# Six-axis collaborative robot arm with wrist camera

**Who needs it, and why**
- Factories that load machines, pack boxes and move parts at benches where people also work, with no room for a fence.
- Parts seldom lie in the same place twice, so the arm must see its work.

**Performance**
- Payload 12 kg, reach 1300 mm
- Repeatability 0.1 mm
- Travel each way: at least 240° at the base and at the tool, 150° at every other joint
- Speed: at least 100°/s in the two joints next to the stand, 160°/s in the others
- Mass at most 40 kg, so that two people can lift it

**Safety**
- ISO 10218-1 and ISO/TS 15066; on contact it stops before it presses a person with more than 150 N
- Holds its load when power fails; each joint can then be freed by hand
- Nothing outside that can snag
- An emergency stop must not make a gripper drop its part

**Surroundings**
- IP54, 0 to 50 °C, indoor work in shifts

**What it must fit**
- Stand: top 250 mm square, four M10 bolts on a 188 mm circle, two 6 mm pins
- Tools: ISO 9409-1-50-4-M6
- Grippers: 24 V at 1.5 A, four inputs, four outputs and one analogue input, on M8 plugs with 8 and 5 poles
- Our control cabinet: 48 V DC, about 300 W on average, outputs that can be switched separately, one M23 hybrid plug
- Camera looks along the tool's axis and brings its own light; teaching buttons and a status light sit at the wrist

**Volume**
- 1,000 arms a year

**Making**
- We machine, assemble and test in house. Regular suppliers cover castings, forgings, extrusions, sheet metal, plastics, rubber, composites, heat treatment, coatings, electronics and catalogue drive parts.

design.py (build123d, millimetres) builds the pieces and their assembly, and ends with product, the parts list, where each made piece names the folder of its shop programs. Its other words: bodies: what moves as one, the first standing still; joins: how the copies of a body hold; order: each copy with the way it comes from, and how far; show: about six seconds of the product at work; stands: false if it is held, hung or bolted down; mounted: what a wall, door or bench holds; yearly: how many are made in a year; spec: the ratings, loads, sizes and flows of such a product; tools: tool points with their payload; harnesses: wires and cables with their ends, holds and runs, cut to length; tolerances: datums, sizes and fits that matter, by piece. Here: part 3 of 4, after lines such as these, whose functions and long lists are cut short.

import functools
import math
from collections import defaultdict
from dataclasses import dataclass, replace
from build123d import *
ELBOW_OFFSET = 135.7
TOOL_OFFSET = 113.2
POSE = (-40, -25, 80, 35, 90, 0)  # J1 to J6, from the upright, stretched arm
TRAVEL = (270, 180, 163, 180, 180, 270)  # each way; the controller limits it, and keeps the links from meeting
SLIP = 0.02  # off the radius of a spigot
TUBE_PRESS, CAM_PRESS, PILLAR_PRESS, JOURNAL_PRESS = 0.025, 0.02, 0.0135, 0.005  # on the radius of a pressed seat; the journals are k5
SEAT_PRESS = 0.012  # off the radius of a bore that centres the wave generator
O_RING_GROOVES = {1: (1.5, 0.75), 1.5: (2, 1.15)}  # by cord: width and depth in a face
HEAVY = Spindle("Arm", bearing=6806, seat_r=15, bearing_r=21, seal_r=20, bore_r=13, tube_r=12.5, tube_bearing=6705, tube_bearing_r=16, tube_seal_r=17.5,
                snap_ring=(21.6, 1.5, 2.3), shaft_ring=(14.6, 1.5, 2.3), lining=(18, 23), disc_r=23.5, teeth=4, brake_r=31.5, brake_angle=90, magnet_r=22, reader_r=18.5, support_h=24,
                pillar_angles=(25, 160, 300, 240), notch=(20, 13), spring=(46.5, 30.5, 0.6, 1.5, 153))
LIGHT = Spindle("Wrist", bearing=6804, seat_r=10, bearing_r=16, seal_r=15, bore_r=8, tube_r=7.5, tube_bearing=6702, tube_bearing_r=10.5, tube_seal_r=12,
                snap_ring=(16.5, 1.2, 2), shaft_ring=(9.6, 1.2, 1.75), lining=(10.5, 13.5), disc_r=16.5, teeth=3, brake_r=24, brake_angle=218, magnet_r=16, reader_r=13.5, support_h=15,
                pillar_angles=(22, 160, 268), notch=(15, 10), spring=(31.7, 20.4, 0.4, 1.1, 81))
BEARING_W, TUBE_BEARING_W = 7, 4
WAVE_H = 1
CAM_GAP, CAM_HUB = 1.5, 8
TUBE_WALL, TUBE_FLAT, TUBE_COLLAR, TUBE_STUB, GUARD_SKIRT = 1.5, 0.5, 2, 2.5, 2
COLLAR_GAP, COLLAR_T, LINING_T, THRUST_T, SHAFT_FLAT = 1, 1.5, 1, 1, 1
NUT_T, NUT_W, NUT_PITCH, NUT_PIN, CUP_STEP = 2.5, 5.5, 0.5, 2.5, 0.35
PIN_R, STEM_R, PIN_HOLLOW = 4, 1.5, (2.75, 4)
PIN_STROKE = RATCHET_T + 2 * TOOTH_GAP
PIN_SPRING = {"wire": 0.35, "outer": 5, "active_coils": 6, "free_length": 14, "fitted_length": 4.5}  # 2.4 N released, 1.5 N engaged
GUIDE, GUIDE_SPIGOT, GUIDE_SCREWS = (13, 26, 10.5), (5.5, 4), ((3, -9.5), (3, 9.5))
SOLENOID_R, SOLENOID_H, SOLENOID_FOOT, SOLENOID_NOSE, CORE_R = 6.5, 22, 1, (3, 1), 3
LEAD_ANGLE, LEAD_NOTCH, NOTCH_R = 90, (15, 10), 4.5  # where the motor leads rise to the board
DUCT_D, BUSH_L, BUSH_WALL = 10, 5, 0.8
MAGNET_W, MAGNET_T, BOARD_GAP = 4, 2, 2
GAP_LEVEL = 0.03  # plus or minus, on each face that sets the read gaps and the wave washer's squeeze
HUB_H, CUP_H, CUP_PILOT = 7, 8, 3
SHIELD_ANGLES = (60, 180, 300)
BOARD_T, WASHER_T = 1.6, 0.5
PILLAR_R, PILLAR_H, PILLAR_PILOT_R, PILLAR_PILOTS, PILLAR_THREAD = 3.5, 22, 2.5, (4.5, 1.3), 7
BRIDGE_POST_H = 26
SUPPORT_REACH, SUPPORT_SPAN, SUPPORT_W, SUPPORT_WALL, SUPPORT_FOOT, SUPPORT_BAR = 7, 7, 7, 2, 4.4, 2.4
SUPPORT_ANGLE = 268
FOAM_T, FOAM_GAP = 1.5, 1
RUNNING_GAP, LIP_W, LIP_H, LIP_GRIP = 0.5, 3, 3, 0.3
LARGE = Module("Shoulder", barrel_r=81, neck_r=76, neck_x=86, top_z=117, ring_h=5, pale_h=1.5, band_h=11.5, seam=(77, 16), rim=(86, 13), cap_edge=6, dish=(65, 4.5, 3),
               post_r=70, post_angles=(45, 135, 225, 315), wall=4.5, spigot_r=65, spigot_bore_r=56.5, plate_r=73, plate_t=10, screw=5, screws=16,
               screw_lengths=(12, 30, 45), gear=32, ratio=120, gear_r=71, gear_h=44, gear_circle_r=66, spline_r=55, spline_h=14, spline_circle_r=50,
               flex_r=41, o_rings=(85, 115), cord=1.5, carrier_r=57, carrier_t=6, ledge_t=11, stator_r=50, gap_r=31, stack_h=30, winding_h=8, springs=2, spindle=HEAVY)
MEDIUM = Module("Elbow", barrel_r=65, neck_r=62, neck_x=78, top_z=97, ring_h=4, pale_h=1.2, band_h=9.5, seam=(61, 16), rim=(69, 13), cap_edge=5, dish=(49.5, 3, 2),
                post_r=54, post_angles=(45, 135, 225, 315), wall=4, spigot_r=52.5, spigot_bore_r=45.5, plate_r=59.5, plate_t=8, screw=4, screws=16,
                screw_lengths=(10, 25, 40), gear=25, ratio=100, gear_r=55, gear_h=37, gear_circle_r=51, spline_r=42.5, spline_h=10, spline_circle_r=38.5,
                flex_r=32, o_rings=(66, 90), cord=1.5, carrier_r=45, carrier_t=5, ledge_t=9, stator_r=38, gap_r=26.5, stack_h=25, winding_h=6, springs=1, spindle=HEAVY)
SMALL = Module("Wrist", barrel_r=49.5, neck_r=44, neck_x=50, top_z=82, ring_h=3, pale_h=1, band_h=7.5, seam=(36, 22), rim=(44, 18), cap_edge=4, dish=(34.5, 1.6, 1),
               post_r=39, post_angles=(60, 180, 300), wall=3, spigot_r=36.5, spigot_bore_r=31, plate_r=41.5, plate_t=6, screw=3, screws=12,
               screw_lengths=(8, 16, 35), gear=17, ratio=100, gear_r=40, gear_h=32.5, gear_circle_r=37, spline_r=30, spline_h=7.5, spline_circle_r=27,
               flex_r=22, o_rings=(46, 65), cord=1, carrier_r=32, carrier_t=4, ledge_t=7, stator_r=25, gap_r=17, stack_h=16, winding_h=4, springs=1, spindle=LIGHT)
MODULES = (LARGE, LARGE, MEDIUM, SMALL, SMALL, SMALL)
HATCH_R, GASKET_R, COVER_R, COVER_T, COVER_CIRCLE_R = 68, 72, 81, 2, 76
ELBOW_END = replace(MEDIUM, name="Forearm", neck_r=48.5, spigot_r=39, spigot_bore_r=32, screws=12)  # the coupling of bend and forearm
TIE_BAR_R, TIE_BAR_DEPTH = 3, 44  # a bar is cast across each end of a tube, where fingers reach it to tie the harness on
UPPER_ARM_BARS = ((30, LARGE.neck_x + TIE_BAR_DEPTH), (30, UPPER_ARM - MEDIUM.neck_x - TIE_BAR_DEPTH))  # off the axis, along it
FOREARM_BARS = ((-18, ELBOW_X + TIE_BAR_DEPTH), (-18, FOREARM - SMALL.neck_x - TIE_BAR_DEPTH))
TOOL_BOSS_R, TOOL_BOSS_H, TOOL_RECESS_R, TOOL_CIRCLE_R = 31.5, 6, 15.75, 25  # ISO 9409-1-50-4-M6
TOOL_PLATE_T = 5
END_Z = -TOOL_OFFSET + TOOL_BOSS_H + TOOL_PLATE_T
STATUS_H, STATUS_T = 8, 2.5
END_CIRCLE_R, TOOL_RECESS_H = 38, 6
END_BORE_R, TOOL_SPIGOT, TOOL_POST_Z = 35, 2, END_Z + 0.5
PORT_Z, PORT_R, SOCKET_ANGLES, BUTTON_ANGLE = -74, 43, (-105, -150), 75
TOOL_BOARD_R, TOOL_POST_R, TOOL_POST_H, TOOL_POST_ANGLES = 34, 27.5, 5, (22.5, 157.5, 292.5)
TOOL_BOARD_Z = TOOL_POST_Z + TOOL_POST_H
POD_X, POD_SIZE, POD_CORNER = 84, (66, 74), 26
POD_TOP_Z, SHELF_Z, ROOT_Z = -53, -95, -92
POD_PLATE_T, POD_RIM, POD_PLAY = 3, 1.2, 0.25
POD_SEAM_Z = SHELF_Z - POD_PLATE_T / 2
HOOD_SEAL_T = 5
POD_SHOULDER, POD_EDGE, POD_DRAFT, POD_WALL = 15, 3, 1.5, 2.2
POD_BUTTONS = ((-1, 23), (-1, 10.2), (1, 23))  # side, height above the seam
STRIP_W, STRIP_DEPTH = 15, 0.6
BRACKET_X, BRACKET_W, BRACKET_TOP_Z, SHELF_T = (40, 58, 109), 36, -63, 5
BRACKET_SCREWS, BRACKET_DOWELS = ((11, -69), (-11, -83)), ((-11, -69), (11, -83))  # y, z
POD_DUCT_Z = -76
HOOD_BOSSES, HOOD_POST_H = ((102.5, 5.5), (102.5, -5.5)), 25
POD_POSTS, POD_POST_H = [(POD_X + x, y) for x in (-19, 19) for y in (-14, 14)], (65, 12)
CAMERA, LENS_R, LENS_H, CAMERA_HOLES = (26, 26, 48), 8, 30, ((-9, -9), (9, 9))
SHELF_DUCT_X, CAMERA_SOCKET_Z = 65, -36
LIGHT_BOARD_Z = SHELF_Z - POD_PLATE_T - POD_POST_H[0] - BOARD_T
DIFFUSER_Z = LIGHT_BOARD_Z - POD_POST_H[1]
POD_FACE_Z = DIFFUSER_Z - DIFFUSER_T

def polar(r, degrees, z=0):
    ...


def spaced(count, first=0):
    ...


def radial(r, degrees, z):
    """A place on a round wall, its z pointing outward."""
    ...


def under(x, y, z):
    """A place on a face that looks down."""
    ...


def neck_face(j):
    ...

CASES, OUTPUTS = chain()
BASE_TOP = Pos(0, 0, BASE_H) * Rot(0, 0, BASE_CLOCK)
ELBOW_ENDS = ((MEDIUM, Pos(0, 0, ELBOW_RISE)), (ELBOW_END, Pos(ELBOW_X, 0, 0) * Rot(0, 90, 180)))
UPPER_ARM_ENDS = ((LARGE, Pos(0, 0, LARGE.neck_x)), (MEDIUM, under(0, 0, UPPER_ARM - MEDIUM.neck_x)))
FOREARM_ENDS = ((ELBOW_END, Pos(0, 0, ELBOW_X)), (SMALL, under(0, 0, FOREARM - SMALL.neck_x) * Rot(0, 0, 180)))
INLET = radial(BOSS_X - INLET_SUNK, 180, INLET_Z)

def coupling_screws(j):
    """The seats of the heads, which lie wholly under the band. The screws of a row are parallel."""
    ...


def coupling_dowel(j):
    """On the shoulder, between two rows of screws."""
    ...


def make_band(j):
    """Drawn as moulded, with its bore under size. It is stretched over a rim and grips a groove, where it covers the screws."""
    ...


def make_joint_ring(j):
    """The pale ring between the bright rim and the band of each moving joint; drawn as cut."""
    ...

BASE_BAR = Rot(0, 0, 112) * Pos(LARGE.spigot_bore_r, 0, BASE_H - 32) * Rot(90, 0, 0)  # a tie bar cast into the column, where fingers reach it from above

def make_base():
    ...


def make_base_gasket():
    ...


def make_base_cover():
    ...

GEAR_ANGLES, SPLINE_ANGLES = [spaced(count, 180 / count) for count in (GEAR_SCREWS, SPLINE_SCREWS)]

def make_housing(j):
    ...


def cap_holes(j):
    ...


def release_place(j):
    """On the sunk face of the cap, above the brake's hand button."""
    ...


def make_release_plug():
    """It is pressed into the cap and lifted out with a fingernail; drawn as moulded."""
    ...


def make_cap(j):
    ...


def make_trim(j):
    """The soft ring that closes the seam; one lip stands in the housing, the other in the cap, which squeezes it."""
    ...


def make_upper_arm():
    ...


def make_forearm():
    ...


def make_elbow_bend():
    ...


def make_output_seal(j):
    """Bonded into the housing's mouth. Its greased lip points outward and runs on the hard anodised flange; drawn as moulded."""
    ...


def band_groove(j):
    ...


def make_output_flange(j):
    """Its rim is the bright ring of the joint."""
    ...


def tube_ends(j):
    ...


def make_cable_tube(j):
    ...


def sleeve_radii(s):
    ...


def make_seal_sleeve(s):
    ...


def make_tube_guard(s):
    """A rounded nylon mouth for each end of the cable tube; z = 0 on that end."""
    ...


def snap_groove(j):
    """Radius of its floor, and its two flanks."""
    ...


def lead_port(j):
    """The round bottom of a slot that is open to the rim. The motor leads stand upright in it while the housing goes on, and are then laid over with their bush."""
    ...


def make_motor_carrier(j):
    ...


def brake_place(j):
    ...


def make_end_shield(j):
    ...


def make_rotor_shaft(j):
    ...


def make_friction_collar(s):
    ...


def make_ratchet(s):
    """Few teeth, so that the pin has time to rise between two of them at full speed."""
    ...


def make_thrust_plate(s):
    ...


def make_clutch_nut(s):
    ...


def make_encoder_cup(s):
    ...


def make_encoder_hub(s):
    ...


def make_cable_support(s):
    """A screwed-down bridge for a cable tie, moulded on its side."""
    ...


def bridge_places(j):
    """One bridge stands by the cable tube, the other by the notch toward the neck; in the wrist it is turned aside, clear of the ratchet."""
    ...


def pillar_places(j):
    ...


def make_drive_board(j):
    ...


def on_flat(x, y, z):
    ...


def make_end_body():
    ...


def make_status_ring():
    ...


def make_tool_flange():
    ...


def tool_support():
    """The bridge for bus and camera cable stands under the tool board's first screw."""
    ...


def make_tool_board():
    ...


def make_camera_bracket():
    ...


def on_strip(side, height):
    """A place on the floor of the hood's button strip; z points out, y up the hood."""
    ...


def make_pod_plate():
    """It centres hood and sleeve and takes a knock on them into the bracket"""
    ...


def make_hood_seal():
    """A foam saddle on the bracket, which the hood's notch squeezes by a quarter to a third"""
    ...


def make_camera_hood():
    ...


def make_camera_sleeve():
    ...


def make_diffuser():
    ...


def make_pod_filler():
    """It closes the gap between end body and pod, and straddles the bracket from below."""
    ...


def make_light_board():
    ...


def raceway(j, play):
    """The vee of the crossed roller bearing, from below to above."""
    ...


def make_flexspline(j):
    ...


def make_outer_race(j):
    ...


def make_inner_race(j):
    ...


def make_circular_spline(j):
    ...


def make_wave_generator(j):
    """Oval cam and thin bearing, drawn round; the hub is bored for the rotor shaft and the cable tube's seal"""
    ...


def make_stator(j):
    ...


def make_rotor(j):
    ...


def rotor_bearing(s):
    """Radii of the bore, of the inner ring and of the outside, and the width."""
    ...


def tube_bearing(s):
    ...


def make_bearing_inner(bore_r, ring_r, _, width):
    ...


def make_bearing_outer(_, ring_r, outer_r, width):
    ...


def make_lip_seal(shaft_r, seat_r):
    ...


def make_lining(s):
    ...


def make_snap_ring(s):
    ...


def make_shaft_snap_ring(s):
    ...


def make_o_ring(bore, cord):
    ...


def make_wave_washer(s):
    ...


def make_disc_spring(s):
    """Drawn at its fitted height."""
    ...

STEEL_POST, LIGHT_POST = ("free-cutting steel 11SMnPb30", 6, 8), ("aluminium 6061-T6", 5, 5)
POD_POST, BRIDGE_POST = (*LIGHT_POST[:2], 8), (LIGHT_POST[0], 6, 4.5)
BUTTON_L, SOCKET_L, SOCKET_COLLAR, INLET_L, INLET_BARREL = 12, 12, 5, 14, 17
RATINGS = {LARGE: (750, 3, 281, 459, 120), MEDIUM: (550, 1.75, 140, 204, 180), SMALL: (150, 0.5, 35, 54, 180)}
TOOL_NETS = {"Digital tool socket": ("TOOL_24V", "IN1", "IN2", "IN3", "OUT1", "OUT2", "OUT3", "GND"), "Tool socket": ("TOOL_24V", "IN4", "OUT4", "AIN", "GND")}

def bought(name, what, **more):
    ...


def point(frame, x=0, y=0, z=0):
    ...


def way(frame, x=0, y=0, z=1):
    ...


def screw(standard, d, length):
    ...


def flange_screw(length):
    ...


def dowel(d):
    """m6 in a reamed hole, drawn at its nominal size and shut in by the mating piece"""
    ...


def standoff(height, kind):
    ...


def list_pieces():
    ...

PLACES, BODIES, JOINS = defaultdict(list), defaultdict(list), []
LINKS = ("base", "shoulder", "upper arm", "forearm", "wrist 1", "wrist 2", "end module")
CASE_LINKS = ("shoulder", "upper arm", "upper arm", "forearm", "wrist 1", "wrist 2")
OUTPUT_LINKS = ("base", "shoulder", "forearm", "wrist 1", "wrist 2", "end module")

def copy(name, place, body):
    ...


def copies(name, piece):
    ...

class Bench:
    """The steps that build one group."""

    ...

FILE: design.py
def build_joint(n):
    """One joint module, from the motor carrier outward. Gives its bench and the names of its copies."""
    j, case, out, fixed, output = MODULES[n], CASES[n], OUTPUTS[n], CASE_LINKS[n], OUTPUT_LINKS[n]
    s, tag, up, down = j.spindle, f"J{n + 1}", way(case), way(case, z=-1)
    spinning, groove_h, c = f"{tag} rotor", O_RING_GROOVES[j.cord][1], {}
    at = lambda z, frame=case: frame * Pos(0, 0, z)

    rotor = Bench(f"{tag} rotor")
    shaft = rotor.fit(f"{j.name} rotor shaft", case, spinning)
    c["rotor"] = rotor.fit(f"{j.name} rotor", case, spinning, down, (shaft, "glue"))
    front, rear = [(copy(f"Bearing {s.bearing} inner ring", at(z), spinning), copy(f"Bearing {s.bearing} outer ring", at(z), fixed)) for z in (j.front_bearing_z, j.rear_bearing_z)]
    rotor.put(rear, up)

    flange = Bench(f"{tag} output")
    c["flange"] = flange.fit(f"{j.name} output flange", out, output)
    flange.stretch(f"{j.name} joint ring", at(band_groove(j)[1], out), output)
    tube_place = case * Rot(0, 0, 165)  # its flat faces the low side of the housing, where a key reaches the set screw
    tube = flange.fit(f"{j.name} cable tube", tube_place, output, down, (c["flange"], "press"))
    flange.fit(f"{s.name} seal sleeve", at(j.spline_z, out), output, up, (tube, "press"))
    flange.fit(f"{j.name} flange O-ring", at(j.spline_z - groove_h / 2, out), output, up)
    flange.fit(f"{s.name} tube guard", out * under(0, 0, tube_ends(j)[0]), output, down, (tube, "glue"))

    b = Bench(tag)
    carrier = b.fit(f"{j.name} motor carrier", case, fixed)
    b.put(front, up)
    b.fit(f"{s.name} snap ring", at(j.front_bearing_z + BEARING_W), fixed, up, (carrier, "snap"))  # the fixed bearing takes the wave generator's thrust both ways
    c["stator"] = b.fit(f"{j.name} stator", case, fixed, up, (carrier, "glue"))
    b.bring(rotor, up)  # pressed in while a sleeve backs the inner ring through the seal's seat
    JOINS.extend([[front[1], carrier, "press"], [front[0], shaft, "press"], [rear[0], shaft, "press"]])
    b.fit(f"{s.name} shaft snap ring", at(j.front_bearing_z - s.shaft_ring[1]), spinning, down, (shaft, "snap"))  # over a sleeve that spares the seal's track; both rings are picked to leave 0.05 of play
    b.fit(f"{s.name} lip seal", at(j.seal_z), fixed, down, (carrier, "press"))
    c["wave generator"] = b.fit(f"{j.name} wave generator", case, spinning, down, (shaft, "press"))
    b.fit(f"{s.name} tube seal", at(j.spline_z + CAM_GAP), spinning, down, (c["wave generator"], "press"))
    b.fit(f"{j.name} carrier O-ring", at(j.brim_z + groove_h / 2), fixed, down)
    c["flexspline"], c["circular spline"] = copy(f"{j.name} flexspline", case, fixed), copy(f"{j.name} circular spline", out, output)
    b.put([c["flexspline"], copy(f"{j.name} crossed roller outer ring", case, fixed), copy(f"{j.name} crossed roller inner ring", out, output), c["circular spline"]], down)
    c["housing"] = b.fit(f"{j.name} housing", case, fixed, up, travel=250)
    b.drive(screw("ISO4762", j.screw, j.screw_lengths[2]), [case * under(*polar(j.gear_circle_r, a, j.spline_z + j.spline_h)) for a in GEAR_ANGLES], fixed, 90)
    b.fit(f"{j.name} output seal", at(j.land_z - LIP_H), fixed, down, (c["housing"], "glue"))
    b.bring(flange, down)
    b.drive(screw("ISO4762", j.screw, j.screw_lengths[1]), [out * under(*polar(j.spline_circle_r, a, j.plate_z)) for a in SPLINE_ANGLES], output)
    b.fit("Cable bush", case * lead_port(j) * Pos(0, 0, -0.5), fixed, up, (carrier, "glue"), 100)
    b.fit(f"{s.name} wave washer", at(j.rear_bearing_z + BEARING_W), fixed, up)
    deck = Bench(f"{tag} end shield")
    shield = deck.fit(f"{j.name} end shield", case, fixed)
    JOINS.extend([pillar, shield, "press"] for pillar in deck.drive("Board pillar", [at(j.deck_z) * place for place in pillar_places(j)], fixed))
    b.bring(deck, up)
    b.drive(screw("ISO4762", 3, 10), [case * Pos(polar(j.shield_circle_r, a, j.deck_z)) for a in SHIELD_ANGLES], fixed, 100)

    def lined(name, z, lining_z, side):
        """A face of the clutch, with its lining bonded on."""
        face = Bench(f"{tag} {name}")
        back = face.fit(f"{s.name} {name}", at(z), spinning)
        face.fit(f"{s.name} friction lining", at(lining_z), spinning, side, (back, "glue"))
        b.bring(face, up)
        return back

    JOINS.append([lined("friction collar", j.lining_z, j.lining_z, up), shaft, "glue"])
    b.fit(f"{s.name} brake ratchet", at(j.lining_z + LINING_T) * Rot(0, 0, s.brake_angle), spinning, up)
    lined("thrust plate", j.thrust_z, j.thrust_z - LINING_T, down)
    for k in range(j.springs):
        b.fit(f"{s.name} disc spring", at(j.thrust_z + THRUST_T + k * s.spring[2]), spinning, up)
    b.fit(f"{s.name} clutch nut", at(j.nut_z), spinning, up, (shaft, "glue"))  # thread lock
    encoder = Bench(f"{tag} motor encoder")
    cup = encoder.fit(f"{s.name} encoder cup", at(j.cup_z), spinning)
    inner, outer = [copy(f"Bearing {s.tube_bearing} {part} ring", at(j.cup_z + CUP_H - TUBE_BEARING_W), body) for part, body in (("inner", output), ("outer", spinning))]
    encoder.put([inner, outer], up)
    encoder.fit(f"{s.name} encoder ring", at(j.cup_z + CUP_H - MAGNET_T), spinning, up, (cup, "glue"))
    b.bring(encoder, up)
    JOINS.extend([[outer, cup, "glue"], [cup, shaft, "glue"]])

    brake, rising = case * brake_place(j), f"{tag} brake pin"
    c["spring"] = b.fit("Brake spring", at(-GUIDE_SPIGOT[1], brake), fixed, up)
    c["pin"] = b.fit("Brake pin", brake, rising, up)
    c["guide"] = b.fit("Brake guide", brake, fixed, up)
    c["solenoid"], c["plunger"] = copy("Brake solenoid", at(GUIDE[2], brake), fixed), copy("Brake plunger", at(GUIDE[2], brake), rising)
    b.put([c["solenoid"], c["plunger"]], up)
    b.drive(screw("ISO4762", 3, 16), [brake * Pos(x, y, GUIDE[2] + SOLENOID_FOOT) for x, y in GUIDE_SCREWS], fixed, 100)

    bridges = [at(j.deck_z) * place for place in bridge_places(j)]
    b.drive(standoff(BRIDGE_POST_H, BRIDGE_POST), bridges, fixed, 100)
    c["posts"] = b.drive(standoff(j.cap_post_h, STEEL_POST), [case * Rot(0, 0, a) * Pos(j.post_r, 0, j.deck_z) for a in j.post_angles], fixed, 100)
    c["board"] = b.fit(f"{j.name} drive board", at(j.board_z), fixed, up)
    b.drive(flange_screw(6), [at(j.board_z + BOARD_T) * place for place in pillar_places(j)], fixed)
    hub_place = at(j.hub_z, tube_place)
    hub = Bench(f"{tag} output encoder")
    hub.fit(f"{s.name} encoder ring", hub_place * under(0, 0, MAGNET_T), output, down, (hub.fit(f"{s.name} encoder hub", hub_place, output), "glue"))
    hub.drive(screw("ISO4026", 3, 6), [hub_place * radial(s.tube_r - TUBE_FLAT + 6, 0, (MAGNET_T + HUB_H) / 2)], output, 15)
    b.bring(hub, up)
    for role, place in zip(("tube support", "neck support"), bridges):
        c[role] = b.fit(f"{s.name} cable support", at(BRIDGE_POST_H, place), fixed, up)
        b.drive(flange_screw(10), [at(BRIDGE_POST_H + SUPPORT_FOOT, place)], fixed)
    c["last"] = b.fit(f"{s.name} tube guard", at(tube_ends(j)[1], out), output, up, (tube, "glue"))
    return b, c


def build_end_module():
    """End module and camera pod. Gives its bench and the names of its copies."""
    f, link, c = OUTPUTS[5], LINKS[6], {}
    up, down, outward = way(f), way(f, z=-1), way(f, 1, 0, 0)
    shelf_z = SHELF_Z + SHELF_T

    flange = Bench("tool flange")
    c["tool flange"] = flange.fit("Tool flange", f, link)
    flange.drive(standoff(TOOL_POST_H, LIGHT_POST), [f * Pos(polar(TOOL_POST_R, a, TOOL_POST_Z)) for a in TOOL_POST_ANGLES], link)
    flange.fit("Tool board", f * Pos(0, 0, TOOL_BOARD_Z), link, up)
    flange.drive(screw("ISO7380", 3, 5), [f * Pos(polar(TOOL_POST_R, a, TOOL_BOARD_Z + BOARD_T)) for a in TOOL_POST_ANGLES[1:]], link)
    c["support"] = flange.fit("Wrist cable support", f * tool_support(), link, up)
    flange.fit(bought("Washer M3", "ISO7089 M3"), f * tool_support() * Pos(0, 0, SUPPORT_FOOT), link, up)
    flange.drive(screw("ISO7380", 3, 10), [f * tool_support() * Pos(0, 0, SUPPORT_FOOT + WASHER_T)], link)

    hood = Bench("camera hood")
    shell = hood.fit("Camera hood", f, link)
    for x, y in HOOD_BOSSES:
        hood.fit("Insert", f * under(x, y, shelf_z + HOOD_POST_H), link, down, (shell, "press"))  # knurled and melted in
    for side, height in POD_BUTTONS:
        hood.drive("Push button", [f * on_strip(side, height)], link, 20)
        hood.drive("Button nut", [f * on_strip(side, height) * under(0, 0, STRIP_DEPTH - POD_WALL)], link, 14)
    hood.drive(standoff(HOOD_POST_H, LIGHT_POST), [f * under(x, y, shelf_z + HOOD_POST_H) for x, y in HOOD_BOSSES], link)

    b = Bench("end module")
    c["body"] = b.fit("End body", f, link)
    b.drive("Push button", [f * radial(PORT_R, BUTTON_ANGLE, PORT_Z)], link)
    for socket, angle in zip(TOOL_NETS, SOCKET_ANGLES):
        for name in (socket, "Dust cap"):
            b.drive(name, [f * radial(PORT_R, angle, PORT_Z)], link)
    for place in (*[on_flat(BRACKET_X[0] - 4.5, y, z) for y, z in BRACKET_DOWELS], under(END_CIRCLE_R, 0, END_Z + 6)):
        b.fit(dowel(3), f * place, link, way(f * place), (c["body"], "press"), 20)
    b.fit("Cable bush", f * on_flat(END_BORE_R - 2 + BUSH_L, 0, POD_DUCT_Z), link, outward, (c["body"], "glue"), 20)
    bracket = b.fit("Camera bracket", f, link, outward)
    for place in (on_flat(BRACKET_X[1], 0, POD_DUCT_Z), under(SHELF_DUCT_X, 0, SHELF_Z)):
        b.fit("Cable bush", f * place, link, way(f * place), (bracket, "glue"), 20)
    b.fit("Hood seal", f * on_flat(BRACKET_X[1] - HOOD_SEAL_T, 0, SHELF_Z) * Rot(0, 0, 90), link, up, (bracket, "glue"), 50)
    b.drive(screw("ISO4762", 4, 25), [f * on_flat(BRACKET_X[1], y, z) for y, z in BRACKET_SCREWS], link, 90)
    b.fit("Camera", f * Pos(POD_X, 0, SHELF_Z), link, down)
    b.drive(screw("ISO4762", 3, 10), [f * Pos(POD_X + x, y, shelf_z) for x, y in CAMERA_HOLES], link)
    b.fit("Status ring", f * Pos(0, 0, END_Z), link, down, (c["body"], "glue"))  # clear silicone, which seals it to body and tool flange
    b.bring(hood, up)
    b.drive(screw("ISO4762", 3, 10), [f * under(x, y, SHELF_Z) for x, y in HOOD_BOSSES], link, 100)
    b.bring(flange, down)
    b.drive(screw("ISO10642", 3, 10), [f * under(*polar(END_CIRCLE_R, a, END_Z - TOOL_PLATE_T)) for a in spaced(8, 22.5)], link)
    b.fit("Pod plate", f * Pos(POD_X, 0, SHELF_Z - POD_PLATE_T), link, down)
    b.drive(standoff(POD_POST_H[0], POD_POST), [f * under(x, y, SHELF_Z - POD_PLATE_T) for x, y in POD_POSTS], link)
    b.stretch("Pod seam seal", f * Pos(POD_X, 0, POD_SEAM_Z), link)
    b.fit("Light board", f * Pos(POD_X, 0, LIGHT_BOARD_Z), link, down)
    b.drive(standoff(POD_POST_H[1], POD_POST), [f * under(x, y, LIGHT_BOARD_Z) for x, y in POD_POSTS], link)
    b.fit("Camera sleeve", f, link, down)
    front = Bench("camera front")
    diffuser = front.fit("Diffuser", f * Pos(POD_X, 0, POD_FACE_Z), link)
    front.fit("Camera window", f * Pos(POD_X, 0, DIFFUSER_Z), link, up, (diffuser, "glue"))
    b.fit("Diffuser seal", f * Pos(POD_X, 0, DIFFUSER_Z + FOAM_GAP / 2), link, down)
    b.bring(front, down)
    b.drive(screw("ISO7380", 3, 8), [f * under(x, y, POD_FACE_Z) for x, y in POD_POSTS], link)
    b.fit("Pod filler", f, link, down, (c["body"], "glue"))  # hood, sleeve and tool flange still come off past it
    return b, c


def build_arm():
    """Each joint gets what its output carries while its own neck is still bare, so that a straight driver passes. The caps go on when the wires are in."""
    modules = [build_joint(n) for n in range(6)]
    (j1, j2, j3, j4, j5, j6), names = zip(*modules)
    end, end_names = build_end_module()
    arm, closed = Bench(), {}

    def couple(bench, j, face, link, spigot_of, group, toward):
        """Dowel, then the next link, the screws and the band over them. toward: 1 if the link brings the socket, -1 the spigot."""
        (bench if toward > 0 else group).fit(dowel(j.screw), face * coupling_dowel(j) * Pos(0, 0, -1.5 * j.screw), link, way(face), (spigot_of, "press"), 30)
        bench.bring(group, way(face, z=toward), 60)
        bench.drive(screw("ISO4762", j.screw, j.screw_lengths[0]), [face * seat for seat in coupling_screws(j)], link, j.screw_lengths[0] + 1.4 * j.screw)
        return bench.stretch(f"{j.name} band", face * Pos(0, 0, j.ring_h), link)

    def link_bench(name, place, link):
        bench = Bench(name.lower() + " casting")
        return bench, bench.fit(name, place, link)

    base = arm.fit("Base", Pos(), "base")
    arm.drive("Base socket", [INLET], "base")
    bend_place = OUTPUTS[2] * Pos(0, 0, -ELBOW_OFFSET)
    upper_bench, _ = link_bench("Upper arm", CASES[1] * Rot(0, 90, 180), "upper arm")
    bend_bench, bend = link_bench("Elbow bend", bend_place, "forearm")
    fore_bench, _ = link_bench("Forearm", bend_place * Rot(0, 90, 180), "forearm")
    housings = [c["housing"] for c in names]
    necks = [case * neck_face(j) for case, j in zip(CASES, MODULES)]
    closed["top1"] = couple(arm, LARGE, BASE_TOP, "base", base, j1, 1)
    closed["neck1"] = couple(arm, LARGE, necks[0], "shoulder", housings[0], j2, 1)
    closed["neck2"] = couple(arm, LARGE, necks[1], "upper arm", housings[1], upper_bench, 1)
    couple(j3, MEDIUM, bend_place * ELBOW_ENDS[0][1], "forearm", bend, bend_bench, -1)
    closed["neck3"] = couple(arm, MEDIUM, necks[2], "upper arm", housings[2], j3, -1)
    closed["top3"] = couple(arm, ELBOW_END, bend_place * ELBOW_ENDS[1][1], "forearm", bend, fore_bench, 1)
    couple(j6, SMALL, OUTPUTS[5] * Pos(0, 0, SMALL.out_z), "end module", end_names["body"], end, -1)
    closed["neck6"] = couple(j5, SMALL, necks[5], "wrist 2", housings[5], j6, -1)
    closed["neck5"] = couple(j4, SMALL, necks[4], "wrist 1", housings[4], j5, -1)
    closed["neck4"] = couple(arm, SMALL, necks[3], "forearm", housings[3], j4, -1)
    for j, case, link in zip(MODULES, CASES, CASE_LINKS):
        arm.fit(f"{j.name} trim", case, link, way(case), travel=80)
        cap = arm.fit(f"{j.name} cap", case, link, way(case), travel=70)
        arm.drive(screw("ISO7380", 3, 8), [case * hole.place for hole in cap_holes(j)], link, 25)
        arm.fit("Release plug", case * release_place(j), link, way(case), (cap, "press"), 20)
    arm.fit("Base gasket", Pos(0, 0, 2 * COVER_T + FOAM_GAP - FOAM_T), "base", [0, 0, -1], (base, "glue"), 20)
    arm.fit("Base cover", Pos(0, 0, COVER_T), "base", [0, 0, -1], travel=20)
    arm.drive(screw("ISO7380", 3, 8), [under(*polar(COVER_CIRCLE_R, a, COVER_T)) for a in spaced(4)], "base", 20)
    return arm.steps, (*names, end_names), closed


list_pieces()
ORDER, NAMES, TIED = build_arm()  # TIED: the step after which a tie is closed, where that is not on the bench of its joint or tube

# ================================================================ axes and drives
def axes():
    joints, couples, drives, stops, springs = [], [], [], [], []
    for n, (j, case, c, sign) in enumerate(zip(MODULES, CASES, NAMES, (1, -1, -1, 1, -1, -1))):
        tag, axis, (_, _, rated, peak, speed) = f"J{n + 1}", way(case, z=sign), RATINGS[j]
        pin, seat_z = case * brake_place(j), -GUIDE_SPIGOT[1]
        joints += [{"name": tag, "type": "hinge", "on": LINKS[n], "moves": LINKS[n + 1], "at": point(case, z=raceway(j, 0)[1][1]), "axis": axis, "range": [-TRAVEL[n] - POSE[n], TRAVEL[n] - POSE[n]]},
                   {"name": f"{tag} rotor", "type": "hinge", "on": CASE_LINKS[n], "moves": f"{tag} rotor", "at": point(case, z=j.stack_z), "axis": axis},
                   {"name": f"{tag} brake", "type": "slide", "on": CASE_LINKS[n], "moves": f"{tag} brake pin", "at": point(pin), "axis": way(pin), "range": [0, PIN_STROKE],
                    "holds_by": [c["solenoid"], c["plunger"]]}]  # the coil holds the pin down, its spring lifts it
        stops += [{"joint": f"{tag} brake", "at": 0, "between": [c["plunger"], c["solenoid"]]}, {"joint": f"{tag} brake", "at": PIN_STROKE, "between": [c["pin"], c["guide"]]}]
        springs.append({"copy": c["spring"], "from": [CASE_LINKS[n], point(pin, z=seat_z)], "to": [f"{tag} brake pin", point(pin, z=seat_z + PIN_SPRING["fitted_length"])]})
        # The flexspline is fast to the housing, so the circular spline follows the rotor. At J1 and J2 it is the housing that moves.
        turns, moved = (j.ratio + 1, "circular spline") if CASE_LINKS[n] == LINKS[n] else (-j.ratio - 1, "flexspline")
        couples.append({"follows": f"{tag} rotor", "drive": tag, "ratio": turns, "between": [c["wave generator"], c[moved]], "unit": True})
        drives.append({"joint": tag, "by": [c["stator"], c["rotor"]], "rated": rated, "peak": peak, "speed": speed, "brake": True})
    return {"joints": joints, "couples": couples, "drives": drives, "stops": stops, "springs": springs}


def tolerances():
    """Both sides of each pilot, seat and seal track, and the depths that squeeze or locate. The clearance or press is in the sizes as drawn."""
    def on(r, z, face=Pos()):
        return point(face, 0, -r, z)

    def fit(size, *where, ra=1.6):
        return {"at": on(*where), "size": size, "ra": ra}

    def centred(size, *where, zone=0.02):
        return fit(size, *where, ra=0.8) | {"position": zone}

    def level(place, *where):
        return {"at": on(*where), "place": place}

    def piece(seat, *fits):
        return {"general": "ISO 2768-mK", "datums": [seat, fits[0]["at"]], "features": list(fits)}

    male = lambda j, face: fit("h7", j.spigot_r - SLIP, 2, face)
    female = lambda j, face: fit("H7", j.spigot_r, 2, face)
    rim = lambda j, face: on(j.neck_r - 2, 0, face)
    end_face = Pos(0, 0, SMALL.out_z)
    close = {"Tool flange": piece(on(TOOL_CIRCLE_R, -TOOL_OFFSET), fit("H7", TOOL_RECESS_R, 3 - TOOL_OFFSET), fit("h8", TOOL_BOSS_R, 3 - TOOL_OFFSET), fit("h7", END_BORE_R - SLIP, END_Z + 1)),
             "End body": piece(rim(SMALL, end_face), male(SMALL, end_face), fit("H8", END_BORE_R, END_Z + STATUS_H + 2)),
             "Base": piece(rim(LARGE, BASE_TOP), male(LARGE, BASE_TOP)),
             "Board pillar": piece(on(PILLAR_R - 0.4, 0), fit("h7", PILLAR_PILOT_R + PILLAR_PRESS, -2), centred("h7", PILLAR_PILOT_R, PILLAR_H + 0.5), level(GAP_LEVEL, PILLAR_R - 0.4, PILLAR_H)),
             "Brake guide": piece(on(GUIDE_SPIGOT[0] + 1, 0), fit("h8", GUIDE_SPIGOT[0] - SLIP, -2), fit("H8", PIN_R, 1)),
             **{name: piece(rim(*ends[0]), *[side(*end) for end in ends]) for name, ends, side in (("Upper arm", UPPER_ARM_ENDS, female), ("Elbow bend", ELBOW_ENDS, male), ("Forearm", FOREARM_ENDS, female))}}
    for j, carrier_zone, shield_zone in ((LARGE, 0.025, 0.03), (MEDIUM, 0.025, 0.03), (SMALL, 0.022, 0.025)):
        s, socket = j.spindle, (j, Pos(0, 0, j.out_z))
        (inner_r, outer_r), groove_h = [(bore + j.cord) / 2 for bore in j.o_rings], O_RING_GROOVES[j.cord][1]
        close[f"{j.name} output flange"] = piece(rim(*socket), female(*socket), fit("H7", j.spline_r, j.spline_z + 1), fit("H7", s.tube_r + 0.5, j.plate_z + 2),
                                                 fit("h9", j.plate_r, j.plate_z + 1), fit("h9", j.land_r - LIP_W, j.land_z - LIP_H + 0.5, ra=0.8),
                                                 level(0.03, j.flex_r - 2, j.spline_z), level(0.03, inner_r, j.spline_z - groove_h))
        close[f"{j.name} cable tube"] = piece(on(s.tube_r + 1.2, j.plate_z), fit("h7", s.tube_r + 0.5 + TUBE_PRESS, j.plate_z + 2), fit("h7", s.tube_r - SLIP, j.cup_z, ra=0.8))
        close[f"{j.name} motor carrier"] = piece(on(j.gear_r - 1, j.brim_z), fit("JS6", j.gear_r - SEAT_PRESS, j.brim_z - 4, ra=0.8),
                                                 centred("JS6", s.bearing_r - SEAT_PRESS, j.front_bearing_z + 3, zone=carrier_zone),
                                                 centred("H6", j.stator_r + SLIP, j.stack_z + 5, zone=carrier_zone), fit("h7", j.cartridge_r - SLIP / 2, j.brim_z + 2), level(0.03, outer_r, j.brim_z + groove_h),
                                                 level(0.03, s.bearing_r - 1, j.front_bearing_z), level(0.03, s.bearing_r + 0.3, snap_groove(j)[2]), level(GAP_LEVEL, j.carrier_r - 1, j.shield_z))
        close[f"{j.name} housing"] = piece(on(j.gear_r - 1, j.ledge_z), fit("H7", j.cartridge_r, j.brim_z), fit("H8", j.land_r, j.land_z - 1), male(j, neck_face(j)))
        close[f"{j.name} end shield"] = piece(on(j.carrier_r - 1, j.shield_z), fit("H6", s.bearing_r, j.rear_bearing_z + 3, ra=0.8), centred([0, 0.022], j.stator_r + SLIP, j.shield_z - 2, zone=shield_zone),
                                              fit("H8", GUIDE_SPIGOT[0], -2, brake_place(j)), *[fit("H7", PILLAR_PILOT_R, j.deck_z - 2, place) | {"position": 0.04} for place in pillar_places(j)],
                                              level(GAP_LEVEL, s.bearing_r, j.deck_z), level(GAP_LEVEL, s.bearing_r - 1, j.rear_bearing_z + BEARING_W + WAVE_H))
        close[f"{j.name} rotor shaft"] = piece(on(s.seat_r + 1, j.front_bearing_z + BEARING_W), *[fit("h5", s.seat_r + JOURNAL_PRESS, z + 3, ra=0.4) for z in (j.front_bearing_z, j.rear_bearing_z)],
                                               level(GAP_LEVEL, s.seat_r + 1, j.rear_bearing_z), level(GAP_LEVEL, s.bore_r + 0.6, j.cup_z + CUP_PILOT))
    for s in (HEAVY, LIGHT):
        close[f"{s.name} encoder cup"] = piece(on(s.seat_r - 0.7, CUP_PILOT), fit("H7", s.seat_r - CUP_STEP, 1.5), fit("H7", s.tube_bearing_r + SLIP / 2, CUP_H - 2),
                                               level(GAP_LEVEL, s.magnet_r - 3, CUP_H - MAGNET_T), level(GAP_LEVEL, s.tube_bearing_r - 0.5, CUP_H - TUBE_BEARING_W))
        close[f"{s.name} encoder hub"] = piece(on(s.magnet_r - 3, MAGNET_T), fit("H7", s.tube_r, 1), level(GAP_LEVEL, s.tube_r + 0.6, -2 * BOARD_GAP - BOARD_T))
    return close


# ================================================================ wiring
# Three rails come from the control box, each behind a fuse that its thinnest wire and contact bear:
#   +48V       motors, 25 A (1200 W; 50 A for the seconds of a start), 3 x AWG16 a pole up to the elbow. There an 8 A fuse feeds the wrist on AWG18.
#              The stop circuit's contactors cut it; the chopper that takes the braking energy stays on the arm's side of them.
#   BRAKE_48V  the six brake coils and nothing else, 1 A, AWG24. The stop circuit cuts it too, and no motor can feed it back.
#   AUX_48V    controllers, encoders, status ring and tool, 1.6 A, AWG24. It stays on in a stop, so that a gripper keeps its load.
# Each drive board makes its own 12 V, 5 V and 3.3 V behind a 0.5 A fuse; the tool board makes 24 V, 1.5 A, and 5 V and 3.3 V.
# Each motor hangs on the three half bridges of its own board (J5), each brake on its switch (J6). The coils are pulled one after the other, then held at a quarter of the volts.
# Both encoders of a joint are read by nonius chips on that board. J1 and J6 store their turn in the board and in the control box; if the two differ, the user confirms it.
# Only single fine wires and that coax cross a joint; the bus pair is two such wires, twisted together. Behind each tube they lie in a service loop.
BUS_NETS = ("AUX_48V", "BRAKE_48V", "BUS_A", "GND", "GND", "BUS_B")
POD_NETS = ("LAMP_24V", "LIGHT", "BUTTON1", "GND", "BUTTON2", "GND", "BUTTON3", "GND")
COLOURS = {"+48V": "red", "AUX_48V": "orange", "BRAKE_48V": "violet", "LAMP_24V": "brown", "TOOL_24V": "brown", "GND": "black", "BUS_A": "yellow", "BUS_B": "blue"}
MOTOR_AMPS = (24, 24, 19, 7.5, 6.2, 3.1, 0)  # on +48V, in each harness from the base to the end module
BRAKE_AMPS = 0.12  # in a coil that holds
BUS_AMPS = (1.3, 0.2, 0.05, 1.3, 0.2, 0.05)
COAX_D, JACK_PITCH = 0.81, 7
INLET_COAX = INLET * Pos(7, 0, -INLET_L)  # the SMA jack in the back of the base socket


def power_nets(heavy, plus="+48V"):
    return (plus,) * (3 if heavy else 1) + ("GND",) * (3 if heavy else 1)


def board_plugs(j):
    """Radius and angle of a drive board's sockets J1 to J4: motor supply and bus toward the cable tube, and the same toward the neck."""
    return {LARGE: ((54, 248), (52, 284), (56, 330), (54, 22)), MEDIUM: ((43, 248), (43, 286), (41, 328), (43, 22)), SMALL: ((34.5, 250), (34.5, 286), (33, 338), (31, 318))}[j]


def brake_plug(j):
    return {LARGE: (48, 66), MEDIUM: (42, 64), SMALL: (35, 195)}[j]


def coax_jacks(j):
    """The middle between a drive board's coaxial jacks: J7, toward the cable tube, lies at -y, and J8, toward the neck, at +y."""
    r, angle = {LARGE: (42, 305), MEDIUM: (33, 303), SMALL: (23, 301)}[j]
    return Rot(0, 0, angle) * Pos(r, 0, j.board_z + BOARD_T)


def bundle_r(heavy):
    return 3.6 if heavy else 2.4


def plug(board, ref, **more):
    return {"board": board, "ref": ref, **more}


def leads(on, place, length, count, r):
    """A socket or button comes with its wires, which leave its back on a circle."""
    return {"on": on, "by": "lead", "at": point(place, z=-length), "out": way(place, z=-1),
            "pins": {str(k): point(place, *polar(r, angle, -length)) for k, angle in enumerate(spaced(count), 1)}}


def through_joint(n, r):
    """From the bridge over a drive board down the cable tube, where the wires twist, and out of the output flange."""
    j, top = MODULES[n], CASES[n] * Rot(0, 0, SUPPORT_ANGLE)
    holds = {f"top{n + 1}": {"tie": NAMES[n]["tube support"], "at": point(top, j.spindle.magnet_r + 5, 0, j.deck_z + BRIDGE_POST_H + j.spindle.support_h + r), "along": way(top, -1, 0, 0)}}
    return holds, [*holds, *[point(top, z=z) for z in (j.hub_z, j.plate_z + 10, tube_ends(j)[0] - 2)]]


def through_neck(n, r):
    """From the second bridge over a drive board through the notches into the neck."""
    j, case = MODULES[n], CASES[n]
    x = j.board_r - j.spindle.notch[1] + r
    holds = {f"neck{n + 1}": {"tie": NAMES[n]["neck support"], "at": point(case, x, 0, j.deck_z + BRIDGE_POST_H + j.spindle.support_h / 2 - 1), "along": way(case, z=-1)}}
    return holds, [*holds, point(case, x + 2, 0, j.shield_z)]


def service_loop(n):
    """A turn round the joint's axis behind its output flange, which winds and unwinds as the joint moves."""
    return {}, [point(OUTPUTS[n], *polar(r, angle, MODULES[n].plate_z - depth)) for r, angle, depth in LOOPS[n]]


def along_arm(tube, bars, r):
    """Tied aslant to the bars in both mouths of a tube, while it lies on the bench."""
    frame = PLACES[tube][0]
    holds = {f"{tube.lower()} {k}": {"tie": f"{tube}-1", "at": point(frame, x - math.copysign(TIE_BAR_R + r, x), 0, z), "along": way(frame, 0, 0.4 * (-1) ** k)} for k, (x, z) in enumerate(bars, 1)}
    return holds, list(holds)


def on_bridge(name, support, place, height):
    return {name: {"tie": support, "at": point(place, SUPPORT_REACH, 0, height), "along": way(place, 1, 0, 0)}}, [name]


def arm_legs(r):
    """The way through the arm, from the base outward: for each link its holds, and its holds and points in turn."""
    def leg(*parts):
        return {name: hold | ({"after": TIED[name]} if name in TIED else {}) for holds, _ in parts for name, hold in holds.items()}, [stop for _, run in parts for stop in run]

    back, past = lambda part: (part[0], part[1][::-1]), lambda *points: ({}, points)
    joint, neck, loop = lambda n: through_joint(n, r), lambda n: through_neck(n, r), service_loop
    base_tie = {"base": {"tie": "Base-1", "at": point(BASE_BAR, 0, -TIE_BAR_R - r), "along": way(BASE_BAR, z=-1)}}, ["base"]
    return [leg(base_tie, back(loop(0)), back(joint(0))),
            leg(neck(0), back(loop(1)), back(joint(1))),
            leg(neck(1), along_arm("Upper arm", UPPER_ARM_BARS, r), back(neck(2))),
            leg(joint(2), loop(2), along_arm("Forearm", FOREARM_BARS, r), past(point(CASES[3], 62, 0, 15)), back(neck(3))),
            leg(joint(3), loop(3), back(neck(4))), leg(joint(4), loop(4), back(neck(5))),
            leg(joint(5), loop(5), on_bridge("tool", NAMES[6]["support"], OUTPUTS[5] * tool_support(), LIGHT.support_h + r))]


LEGS = ("Base to J1", "J1 to J2", "J2 to J3", "J3 to J4", "J4 to J5", "J5 to J6", "J6 to tool")
# The service loop of each joint, from its cable tube on: radius, angle on the output flange, depth behind it
WRIST_LOOP = ((7, 50, 16), (15, 90, 17), (18, 135, 13), (18, 180, 12), (18, 225, 13), (16, 275, 17), (15, 330, 22))
LOOPS = (((10, -25, 28), (32, 15, 42), (42, 70, 48), (46, 130, 51), (54, 190, 53)),
         ((10, 60, 22), (24, 95, 26), (30, 135, 21), (31, 180, 18), (30, 225, 20), (26, 275, 28), (20, 330, 36)),
         ((8, 180, 28), (20, 180, 50), (6, 180, 80), (30, 0, 86), (72, 0, 82)),
         WRIST_LOOP, [(r, -angle, depth) for r, angle, depth in WRIST_LOOP],
         ((7, 30, 16), (18, 80, 20), (23, 140, 16), (24, 200, 14), (24, 260, 17), (26, 320, 23), (29, 5, 29)))


def coax(start, end):
    return {"kind": "coax 50 ohm, FEP, for torsion", "d": COAX_D, "from": start, "to": end, "amps": 0.13}


def bus_harnesses():
    """The three rails, the joint bus and the camera's coax run from board to board. Every plug passes the tube or notch that it is led through."""
    keyed = "by colour-coded keys: supply from the neck, supply to the tube and motor each have their own"

    def at_board(n, side, hold, powered):
        """The plugs on one side of a drive board."""
        board, by_neck, when = NAMES[n]["board"], hold.startswith("neck"), {"after": TIED[hold]} if hold in TIED else {}
        ends = {f"{kind} {side}": plug(board, f"J{number + 2 * by_neck}", keyed=keyed, **when) for kind, number in (("power", 1), ("bus", 2))[not powered:]}
        return ends | {f"coax {side}": plug(board, f"J{7 + by_neck}", exit=way(CASES[n] * coax_jacks(MODULES[n]), 1, 0, 0), keyed="needless: the two jacks are one line", **when)}

    for k, (name, amps, after) in enumerate(zip(LEGS, MOTOR_AMPS, ("Base socket-1", NAMES[1]["last"], "Upper arm-1", "Forearm-1", *[c["last"] for c in NAMES[3:6]]))):
        heavy = k < 3
        holds, run = arm_legs(bundle_r(heavy))[k]
        if k == 0:
            near = {"socket": leads("Base socket-1", INLET * Pos(-4, 0), INLET_L, 12, 4.5),
                    "coax a": {"on": "Base socket-1", "by": "SMA", "at": point(INLET_COAX), "out": way(INLET_COAX, z=-1)}}
            source = lambda kind, pin: f"socket.{2 * pin - (kind == 'power')}"
        else:
            near, source = at_board(k - 1, "a", run[0], amps > 0), lambda kind, pin: f"{kind} a.{pin}"
        far = at_board(k, "b", run[-1], True) if amps else {"bus b": plug("Tool board-1", "J1"), "coax b": plug("Tool board-1", "J6", exit=way(OUTPUTS[5], 1, 0.5, 0))}
        rise = lambda lane: [] if k else [point(Pos(), -45, 15 + 8 * lane, 110)]  # up the column of the base, clear of its wall
        ends, tails = near | far, [*[[run[0], *rise(lane), end] for lane, end in enumerate(near)], *[[run[-1], end] for end in far]]
        size, count = ("AWG16", 3) if heavy else ("AWG18", 1)
        wires = [["WRIST_48V>+48V" if net == "+48V" and k == 3 else net, source("power", pin), f"power b.{pin}", f"{size} {COLOURS[net]} PTFE flex", round(amps / count, 1)]
                 for pin, net in enumerate(power_nets(heavy), 1) if amps]
        wires += [[net, source("bus", pin), f"bus b.{pin}", f"{'AWG26' if 'BUS' in net else 'AWG24'} {COLOURS[net]} PTFE flex", load] for pin, (net, load) in enumerate(zip(BUS_NETS, BUS_AMPS), 1)]
        for end in ends.keys() & {"power a", "power b"} if not heavy else ():
            ends[end]["amps"] = 8.5  # two-pole Micro-Fit with AWG18 contacts
        yield {"name": name, "after": after, "ends": ends, "runs": [run, *tails], "holds": holds, "wires": wires, "cables": [coax("coax a", "coax b")]}


def joint_harnesses(n):
    """The motor's leads rise through the notches to the drive board; the brake's leave its coil above the board."""
    j, case, c = MODULES[n], CASES[n], NAMES[n]
    on = lambda r, angle, z: point(case, *polar(r, angle, z))
    port, top = case * lead_port(j) * Pos(0, 0, j.stator_r - 2 - j.carrier_r), j.board_z + BOARD_T
    rows, size, plug_angle, rise = {LARGE: ((-1.2, 1.2), "AWG18", 180, 30), MEDIUM: ((-1.2, 1.2), "AWG20", 180, 27), SMALL: ((0.5,), "AWG22", 134, 23)}[j]
    pins = {str(k): point(port, x, y) for k, (x, y) in enumerate([(x, y) for x in rows for y in (-2.4, 0, 2.4)], 1)}
    halfway = (LEAD_ANGLE + plug_angle) / 2
    holds = {} if j is SMALL else {"post": {"by": "tape", "on": c["posts"][1], "at": on(j.post_r - 6.5, halfway, top + rise), "along": way(case, *polar(1, halfway + 90))}}
    yield {"name": f"J{n + 1} motor", "after": c["last"], "holds": holds,
           "ends": {"motor": {"on": c["stator"], "by": "lead", "at": point(port), "out": way(port), "pins": pins}, "drive": plug(c["board"], "J5", fitted_in_place=True)},
           "runs": [["motor", on(j.board_r - 4, LEAD_ANGLE, j.deck_z), on(j.board_r - 4, LEAD_ANGLE + 1, top + 3), "post" if holds else on(j.post_r - 3, halfway, top + rise), "drive"]],
           "wires": [[f"PHASE_{phase}", f"motor.{k}", f"drive.{k}", f"{size} {colour} silicone", round(RATINGS[j][0] / 48 / len(rows), 1)] for k, phase, colour in zip(pins, "UVW" * 2, ("red", "white", "black") * 2)]}
    coil = case * brake_place(j) * radial(SOLENOID_R, -50, GUIDE[2] + SOLENOID_H - 2)
    yield {"name": f"J{n + 1} brake", "after": c["last"], "runs": [["coil", "drive"]],
           "ends": {"coil": {"on": c["solenoid"], "by": "lead", "at": point(coil), "out": way(coil), "row": way(coil, 0, 1, 0), "pitch": 1.5}, "drive": plug(c["board"], "J6")},
           "wires": [["BRAKE_48V", "coil.1", "drive.1", "AWG26 red PTFE", BRAKE_AMPS], ["BRAKE", "coil.2", "drive.2", "AWG26 blue PTFE", BRAKE_AMPS]]}


def end_harnesses():
    """Tool sockets, the free-drive button, and the pod's camera, light and buttons. They are plugged in before the tool flange is pushed home."""
    f, board = OUTPUTS[5], "Tool board-1"
    wire = lambda net, a, b, size, amps: [net, a, b, f"{size} {COLOURS.get(net, 'grey')} PTFE", amps]
    for k, ((name, nets), angle) in enumerate(zip(TOOL_NETS.items(), SOCKET_ANGLES), 2):
        yield {"name": name, "after": "Status ring-1", "runs": [["socket", point(f, *polar(8, angle, PORT_Z - 4)), "board"]],
               "ends": {"socket": leads(f"{name}-1", f * radial(PORT_R, angle, PORT_Z), SOCKET_L, len(nets), 2), "board": plug(board, f"J{k}")},
               "wires": [wire(net, f"socket.{pin}", f"board.{pin}", "AWG26", 1.5 if net in COLOURS else 0.1) for pin, net in enumerate(nets, 1)]}
    yield {"name": "Free button", "after": "Status ring-1", "runs": [["button", "board"]],
           "ends": {"button": leads("Push button-4", f * radial(PORT_R, BUTTON_ANGLE, PORT_Z), BUTTON_L, 2, 2), "board": plug(board, "J4")},
           "wires": [wire(net, f"button.{pin}", f"board.{pin}", "AWG28", 0.01) for pin, net in enumerate(("BUTTON4", "GND"), 1)]}
    buttons = {f"button{k}": leads(f"Push button-{k}", f * on_strip(*where), BUTTON_L, 2, 2) for k, where in enumerate(POD_BUTTONS, 1)}
    far_pins = [f"{end}.{pin}" for end in ("light", *buttons) for pin in (1, 2)]
    camera = f * Pos(POD_X - CAMERA[0] / 2, 0, CAMERA_SOCKET_Z + SHELF_Z)
    taped = lambda y: {"by": "tape", "on": "Camera-1", "at": point(camera, -1, y, 20), "along": way(f, z=-1)}
    yield {"name": "Camera tail", "after": "Status ring-1", "cables": [coax("board", "camera")], "holds": {"sleeve": taped(-2)},
           "ends": {"board": plug(board, "J7", exit=way(f, 1, 0, 0)), "camera": {"on": "Camera-1", "by": "U.FL", "at": point(camera), "out": way(camera, -1, 0, 0), "exit": way(f), "row": way(f, 0, 1, 0)}},
           "runs": [["board", point(f, END_BORE_R - 1.5, -2, POD_DUCT_Z), point(f, BRACKET_X[1], -2, POD_DUCT_Z), point(f, SHELF_DUCT_X, -2, SHELF_Z), "sleeve", "camera"]]}
    yield {"name": "Camera pod", "after": "Status ring-1",
           "ends": {"board": plug(board, "J5", fitted_in_place=True), "light": plug("Light board-1", "J1", after="Light board-1"), **buttons},
           "holds": {"hood": {"by": "glue", "on": "Camera bracket-1", "at": point(f, BRACKET_X[1] + 1, 1.5, POD_DUCT_Z), "along": way(f, 1, 0, 0)}, "sleeve": taped(3)},
           "runs": [["board", point(f, 6, -8, PORT_Z), point(f, END_BORE_R - 1.5, 1.5, POD_DUCT_Z), "hood", point(f, SHELF_DUCT_X, 1.5, SHELF_Z + SHELF_T), "sleeve",
                     point(f, SHELF_DUCT_X - 5, 5, SHELF_Z - 35), "light"], *[["hood", name] for name in buttons]],
           "wires": [wire(net, f"board.{pin}", far, "AWG28", 0.1 if pin < 3 else 0.01) for pin, (net, far) in enumerate(zip(POD_NETS, far_pins), 1)]}


# The free lengths of each harness, from each end or hold to the next
FREE_LENGTHS = {"Base to J1": (440, 230, 238, 36, 37, 50),
                "J1 to J2": (430, 46, 34, 65, 36, 37, 50),
                "J2 to J3": (125, 392, 135, 46, 34, 65, 41, 26, 55),
                "J3 to J4": (387, 354, 110, 27, 29, 42, 27, 30, 40),
                "J4 to J5": (288, 21, 20, 30, 27, 30, 40),
                "J5 to J6": (288, 21, 20, 30, 27, 30, 40),
                "J6 to tool": (318, 20, 30, 52, 52),
                **{f"J{n} motor": lengths for n, lengths in enumerate(((110, 65), (110, 65), (95, 50), (95,), (95,), (95,)), 1)},
                **{f"J{n} brake": (length,) for n, length in enumerate((30, 30, 30, 25, 25, 25), 1)},
                "Digital tool socket": (70,), "Tool socket": (62,), "Free button": (66,), "Camera tail": (125, 19), "Camera pod": (72, 40, 66, 62, 62, 60)}


def harnesses():
    """Each run is cut into its spans. The bus lies in a slippery braid where it twists and along the two arms."""
    found = [*bus_harnesses(), *[harness for n in range(6) for harness in joint_harnesses(n)], *end_harnesses()]
    for harness in found:
        lengths, spans = iter(FREE_LENGTHS[harness["name"]]), []
        for run in harness["runs"]:
            stops = [k for k, stop in enumerate(run) if isinstance(stop, str)]
            for start, end, length in zip(stops, stops[1:], lengths):
                via = [run[start], length, *run[start + 1:end + 1]]
                spans.append({"via": via, "cover": "braid"} if harness["name"] in LEGS and {run[start], run[end]} <= harness["holds"].keys() else via)
        harness["runs"] = spans
    return found


if __name__ == "__main__":
    assembly = Compound(children=[
        *copies("Base", make_base()),  # Base
        *copies("Base cover", make_base_cover()),  # Base cover
        *copies("Base gasket", make_base_gasket()),  # Base gasket
        *copies("Upper arm", make_upper_arm()),  # Upper arm
        *copies("Elbow bend", make_elbow_bend()),  # Elbow bend
        *copies("Forearm", make_forearm()),  # Forearm
        *copies("End body", make_end_body()),  # End body
        *copies("Tool flange", make_tool_flange()),  # Tool flange
        *copies("Status ring", make_status_ring()),  # Status ring
        *copies("Camera bracket", make_camera_bracket()),  # Camera bracket
        *copies("Pod plate", make_pod_plate()),  # Pod plate
        *copies("Hood seal", make_hood_seal()),  # Hood seal
        *copies("Camera hood", make_camera_hood()),  # Camera hood
        *copies("Camera sleeve", make_camera_sleeve()),  # Camera sleeve
        *copies("Diffuser", make_diffuser()),  # Diffuser
        *copies("Pod filler", make_pod_filler()),  # Pod filler
        *copies("Release plug", make_release_plug()),  # Release plug
        *copies("Tool board", make_tool_board()),  # Tool board
        *copies("Light board", make_light_board()),  # Light board
        *copies("Shoulder band", make_band(LARGE)),  # Shoulder band
        *copies("Elbow band", make_band(MEDIUM)),  # Elbow band
        *copies("Forearm band", make_band(ELBOW_END)),  # Forearm band
        *copies("Wrist band", make_band(SMALL)),  # Wrist band
        *copies("Shoulder housing", make_housing(LARGE)),  # Shoulder housing
        *copies("Shoulder cap", make_cap(LARGE)),  # Shoulder cap
        *copies("Shoulder trim", make_trim(LARGE)),  # Shoulder trim
        *copies("Shoulder output flange", make_output_flange(LARGE)),  # Shoulder output flange
        *copies("Shoulder cable tube", make_cable_tube(LARGE)),  # Shoulder cable tube
        *copies("Shoulder motor carrier", make_motor_carrier(LARGE)),  # Shoulder motor carrier
        *copies("Shoulder end shield", make_end_shield(LARGE)),  # Shoulder end shield
        *copies("Shoulder rotor shaft", make_rotor_shaft(LARGE)),  # Shoulder rotor shaft
        *copies("Shoulder drive board", make_drive_board(LARGE)),  # Shoulder drive board
        *copies("Shoulder flexspline", make_flexspline(LARGE)),  # Shoulder flexspline
        *copies("Shoulder crossed roller outer ring", make_outer_race(LARGE)),  # Shoulder crossed roller outer ring
        *copies("Shoulder crossed roller inner ring", make_inner_race(LARGE)),  # Shoulder crossed roller inner ring
        *copies("Shoulder circular spline", make_circular_spline(LARGE)),  # Shoulder circular spline
        *copies("Shoulder wave generator", make_wave_generator(LARGE)),  # Shoulder wave generator
        *copies("Shoulder stator", make_stator(LARGE)),  # Shoulder stator
        *copies("Shoulder rotor", make_rotor(LARGE)),  # Shoulder rotor
        *copies("Shoulder output seal", make_output_seal(LARGE)),  # Shoulder output seal
        *copies("Shoulder joint ring", make_joint_ring(LARGE)),  # Shoulder joint ring
        *copies("Shoulder flange O-ring", make_o_ring(LARGE.o_rings[0], LARGE.cord)),  # Shoulder flange O-ring
        *copies("Shoulder carrier O-ring", make_o_ring(LARGE.o_rings[1], LARGE.cord)),  # Shoulder carrier O-ring
        *copies("Elbow housing", make_housing(MEDIUM)),  # Elbow housing
        *copies("Elbow cap", make_cap(MEDIUM)),  # Elbow cap
        *copies("Elbow trim", make_trim(MEDIUM)),  # Elbow trim
        *copies("Elbow output flange", make_output_flange(MEDIUM)),  # Elbow output flange
        *copies("Elbow cable tube", make_cable_tube(MEDIUM)),  # Elbow cable tube
        *copies("Elbow motor carrier", make_motor_carrier(MEDIUM)),  # Elbow motor carrier
        *copies("Elbow end shield", make_end_shield(MEDIUM)),  # Elbow end shield
        *copies("Elbow rotor shaft", make_rotor_shaft(MEDIUM)),  # Elbow rotor shaft
        *copies("Elbow drive board", make_drive_board(MEDIUM)),  # Elbow drive board
        *copies("Elbow flexspline", make_flexspline(MEDIUM)),  # Elbow flexspline
        *copies("Elbow crossed roller outer ring", make_outer_race(MEDIUM)),  # Elbow crossed roller outer ring
        *copies("Elbow crossed roller inner ring", make_inner_race(MEDIUM)),  # Elbow crossed roller inner ring
        *copies("Elbow circular spline", make_circular_spline(MEDIUM)),  # Elbow circular spline
        *copies("Elbow wave generator", make_wave_generator(MEDIUM)),  # Elbow wave generator
        *copies("Elbow stator", make_stator(MEDIUM)),  # Elbow stator
        *copies("Elbow rotor", make_rotor(MEDIUM)),  # Elbow rotor
        *copies("Elbow output seal", make_output_seal(MEDIUM)),  # Elbow output seal
        *copies("Elbow joint ring", make_joint_ring(MEDIUM)),  # Elbow joint ring
        *copies("Elbow flange O-ring", make_o_ring(MEDIUM.o_rings[0], MEDIUM.cord)),  # Elbow flange O-ring
        *copies("Elbow carrier O-ring", make_o_ring(MEDIUM.o_rings[1], MEDIUM.cord)),  # Elbow carrier O-ring
        *copies("Wrist housing", make_housing(SMALL)),  # Wrist housing
        *copies("Wrist cap", make_cap(SMALL)),  # Wrist cap
        *copies("Wrist trim", make_trim(SMALL)),  # Wrist trim
        *copies("Wrist output flange", make_output_flange(SMALL)),  # Wrist output flange
        *copies("Wrist cable tube", make_cable_tube(SMALL)),  # Wrist cable tube
        *copies("Wrist motor carrier", make_motor_carrier(SMALL)),  # Wrist motor carrier
        *copies("Wrist end shield", make_end_shield(SMALL)),  # Wrist end shield
        *copies("Wrist rotor shaft", make_rotor_shaft(SMALL)),  # Wrist rotor shaft
        *copies("Wrist drive board", make_drive_board(SMALL)),  # Wrist drive board
        *copies("Wrist flexspline", make_flexspline(SMALL)),  # Wrist flexspline
        *copies("Wrist crossed roller outer ring", make_outer_race(SMALL)),  # Wrist crossed roller outer ring
        *copies("Wrist crossed roller inner ring", make_inner_race(SMALL)),  # Wrist crossed roller inner ring
        *copies("Wrist circular spline", make_circular_spline(SMALL)),  # Wrist circular spline
        *copies("Wrist wave generator", make_wave_generator(SMALL)),  # Wrist wave generator
        *copies("Wrist stator", make_stator(SMALL)),  # Wrist stator
        *copies("Wrist rotor", make_rotor(SMALL)),  # Wrist rotor
        *copies("Wrist output seal", make_output_seal(SMALL)),  # Wrist output seal
        *copies("Wrist joint ring", make_joint_ring(SMALL)),  # Wrist joint ring
        *copies("Wrist flange O-ring", make_o_ring(SMALL.o_rings[0], SMALL.cord)),  # Wrist flange O-ring
        *copies("Wrist carrier O-ring", make_o_ring(SMALL.o_rings[1], SMALL.cord)),  # Wrist carrier O-ring
        *copies("Arm tube guard", make_tube_guard(HEAVY)),  # Arm tube guard
        *copies("Arm tube seal", make_lip_seal(sleeve_radii(HEAVY)[1], HEAVY.tube_seal_r)),  # Arm tube seal
        *copies("Arm friction collar", make_friction_collar(HEAVY)),  # Arm friction collar
        *copies("Arm brake ratchet", make_ratchet(HEAVY)),  # Arm brake ratchet
        *copies("Arm friction lining", make_lining(HEAVY)),  # Arm friction lining
        *copies("Arm thrust plate", make_thrust_plate(HEAVY)),  # Arm thrust plate
        *copies("Arm clutch nut", make_clutch_nut(HEAVY)),  # Arm clutch nut
        *copies("Arm snap ring", make_snap_ring(HEAVY)),  # Arm snap ring
        *copies("Arm shaft snap ring", make_shaft_snap_ring(HEAVY)),  # Arm shaft snap ring
        *copies("Arm seal sleeve", make_seal_sleeve(HEAVY)),  # Arm seal sleeve
        *copies("Arm encoder cup", make_encoder_cup(HEAVY)),  # Arm encoder cup
        *copies("Arm encoder hub", make_encoder_hub(HEAVY)),  # Arm encoder hub
        *copies("Arm cable support", make_cable_support(HEAVY)),  # Arm cable support
        *copies("Bearing 6806 inner ring", make_bearing_inner(*rotor_bearing(HEAVY))),  # Bearing 6806 inner ring
        *copies("Bearing 6705 inner ring", make_bearing_inner(*tube_bearing(HEAVY))),  # Bearing 6705 inner ring
        *copies("Bearing 6806 outer ring", make_bearing_outer(*rotor_bearing(HEAVY))),  # Bearing 6806 outer ring
        *copies("Bearing 6705 outer ring", make_bearing_outer(*tube_bearing(HEAVY))),  # Bearing 6705 outer ring
        *copies("Arm lip seal", make_lip_seal(HEAVY.seat_r, HEAVY.seal_r)),  # Arm lip seal
        *copies("Arm wave washer", make_wave_washer(HEAVY)),  # Arm wave washer
        *copies("Arm disc spring", make_disc_spring(HEAVY)),  # Arm disc spring
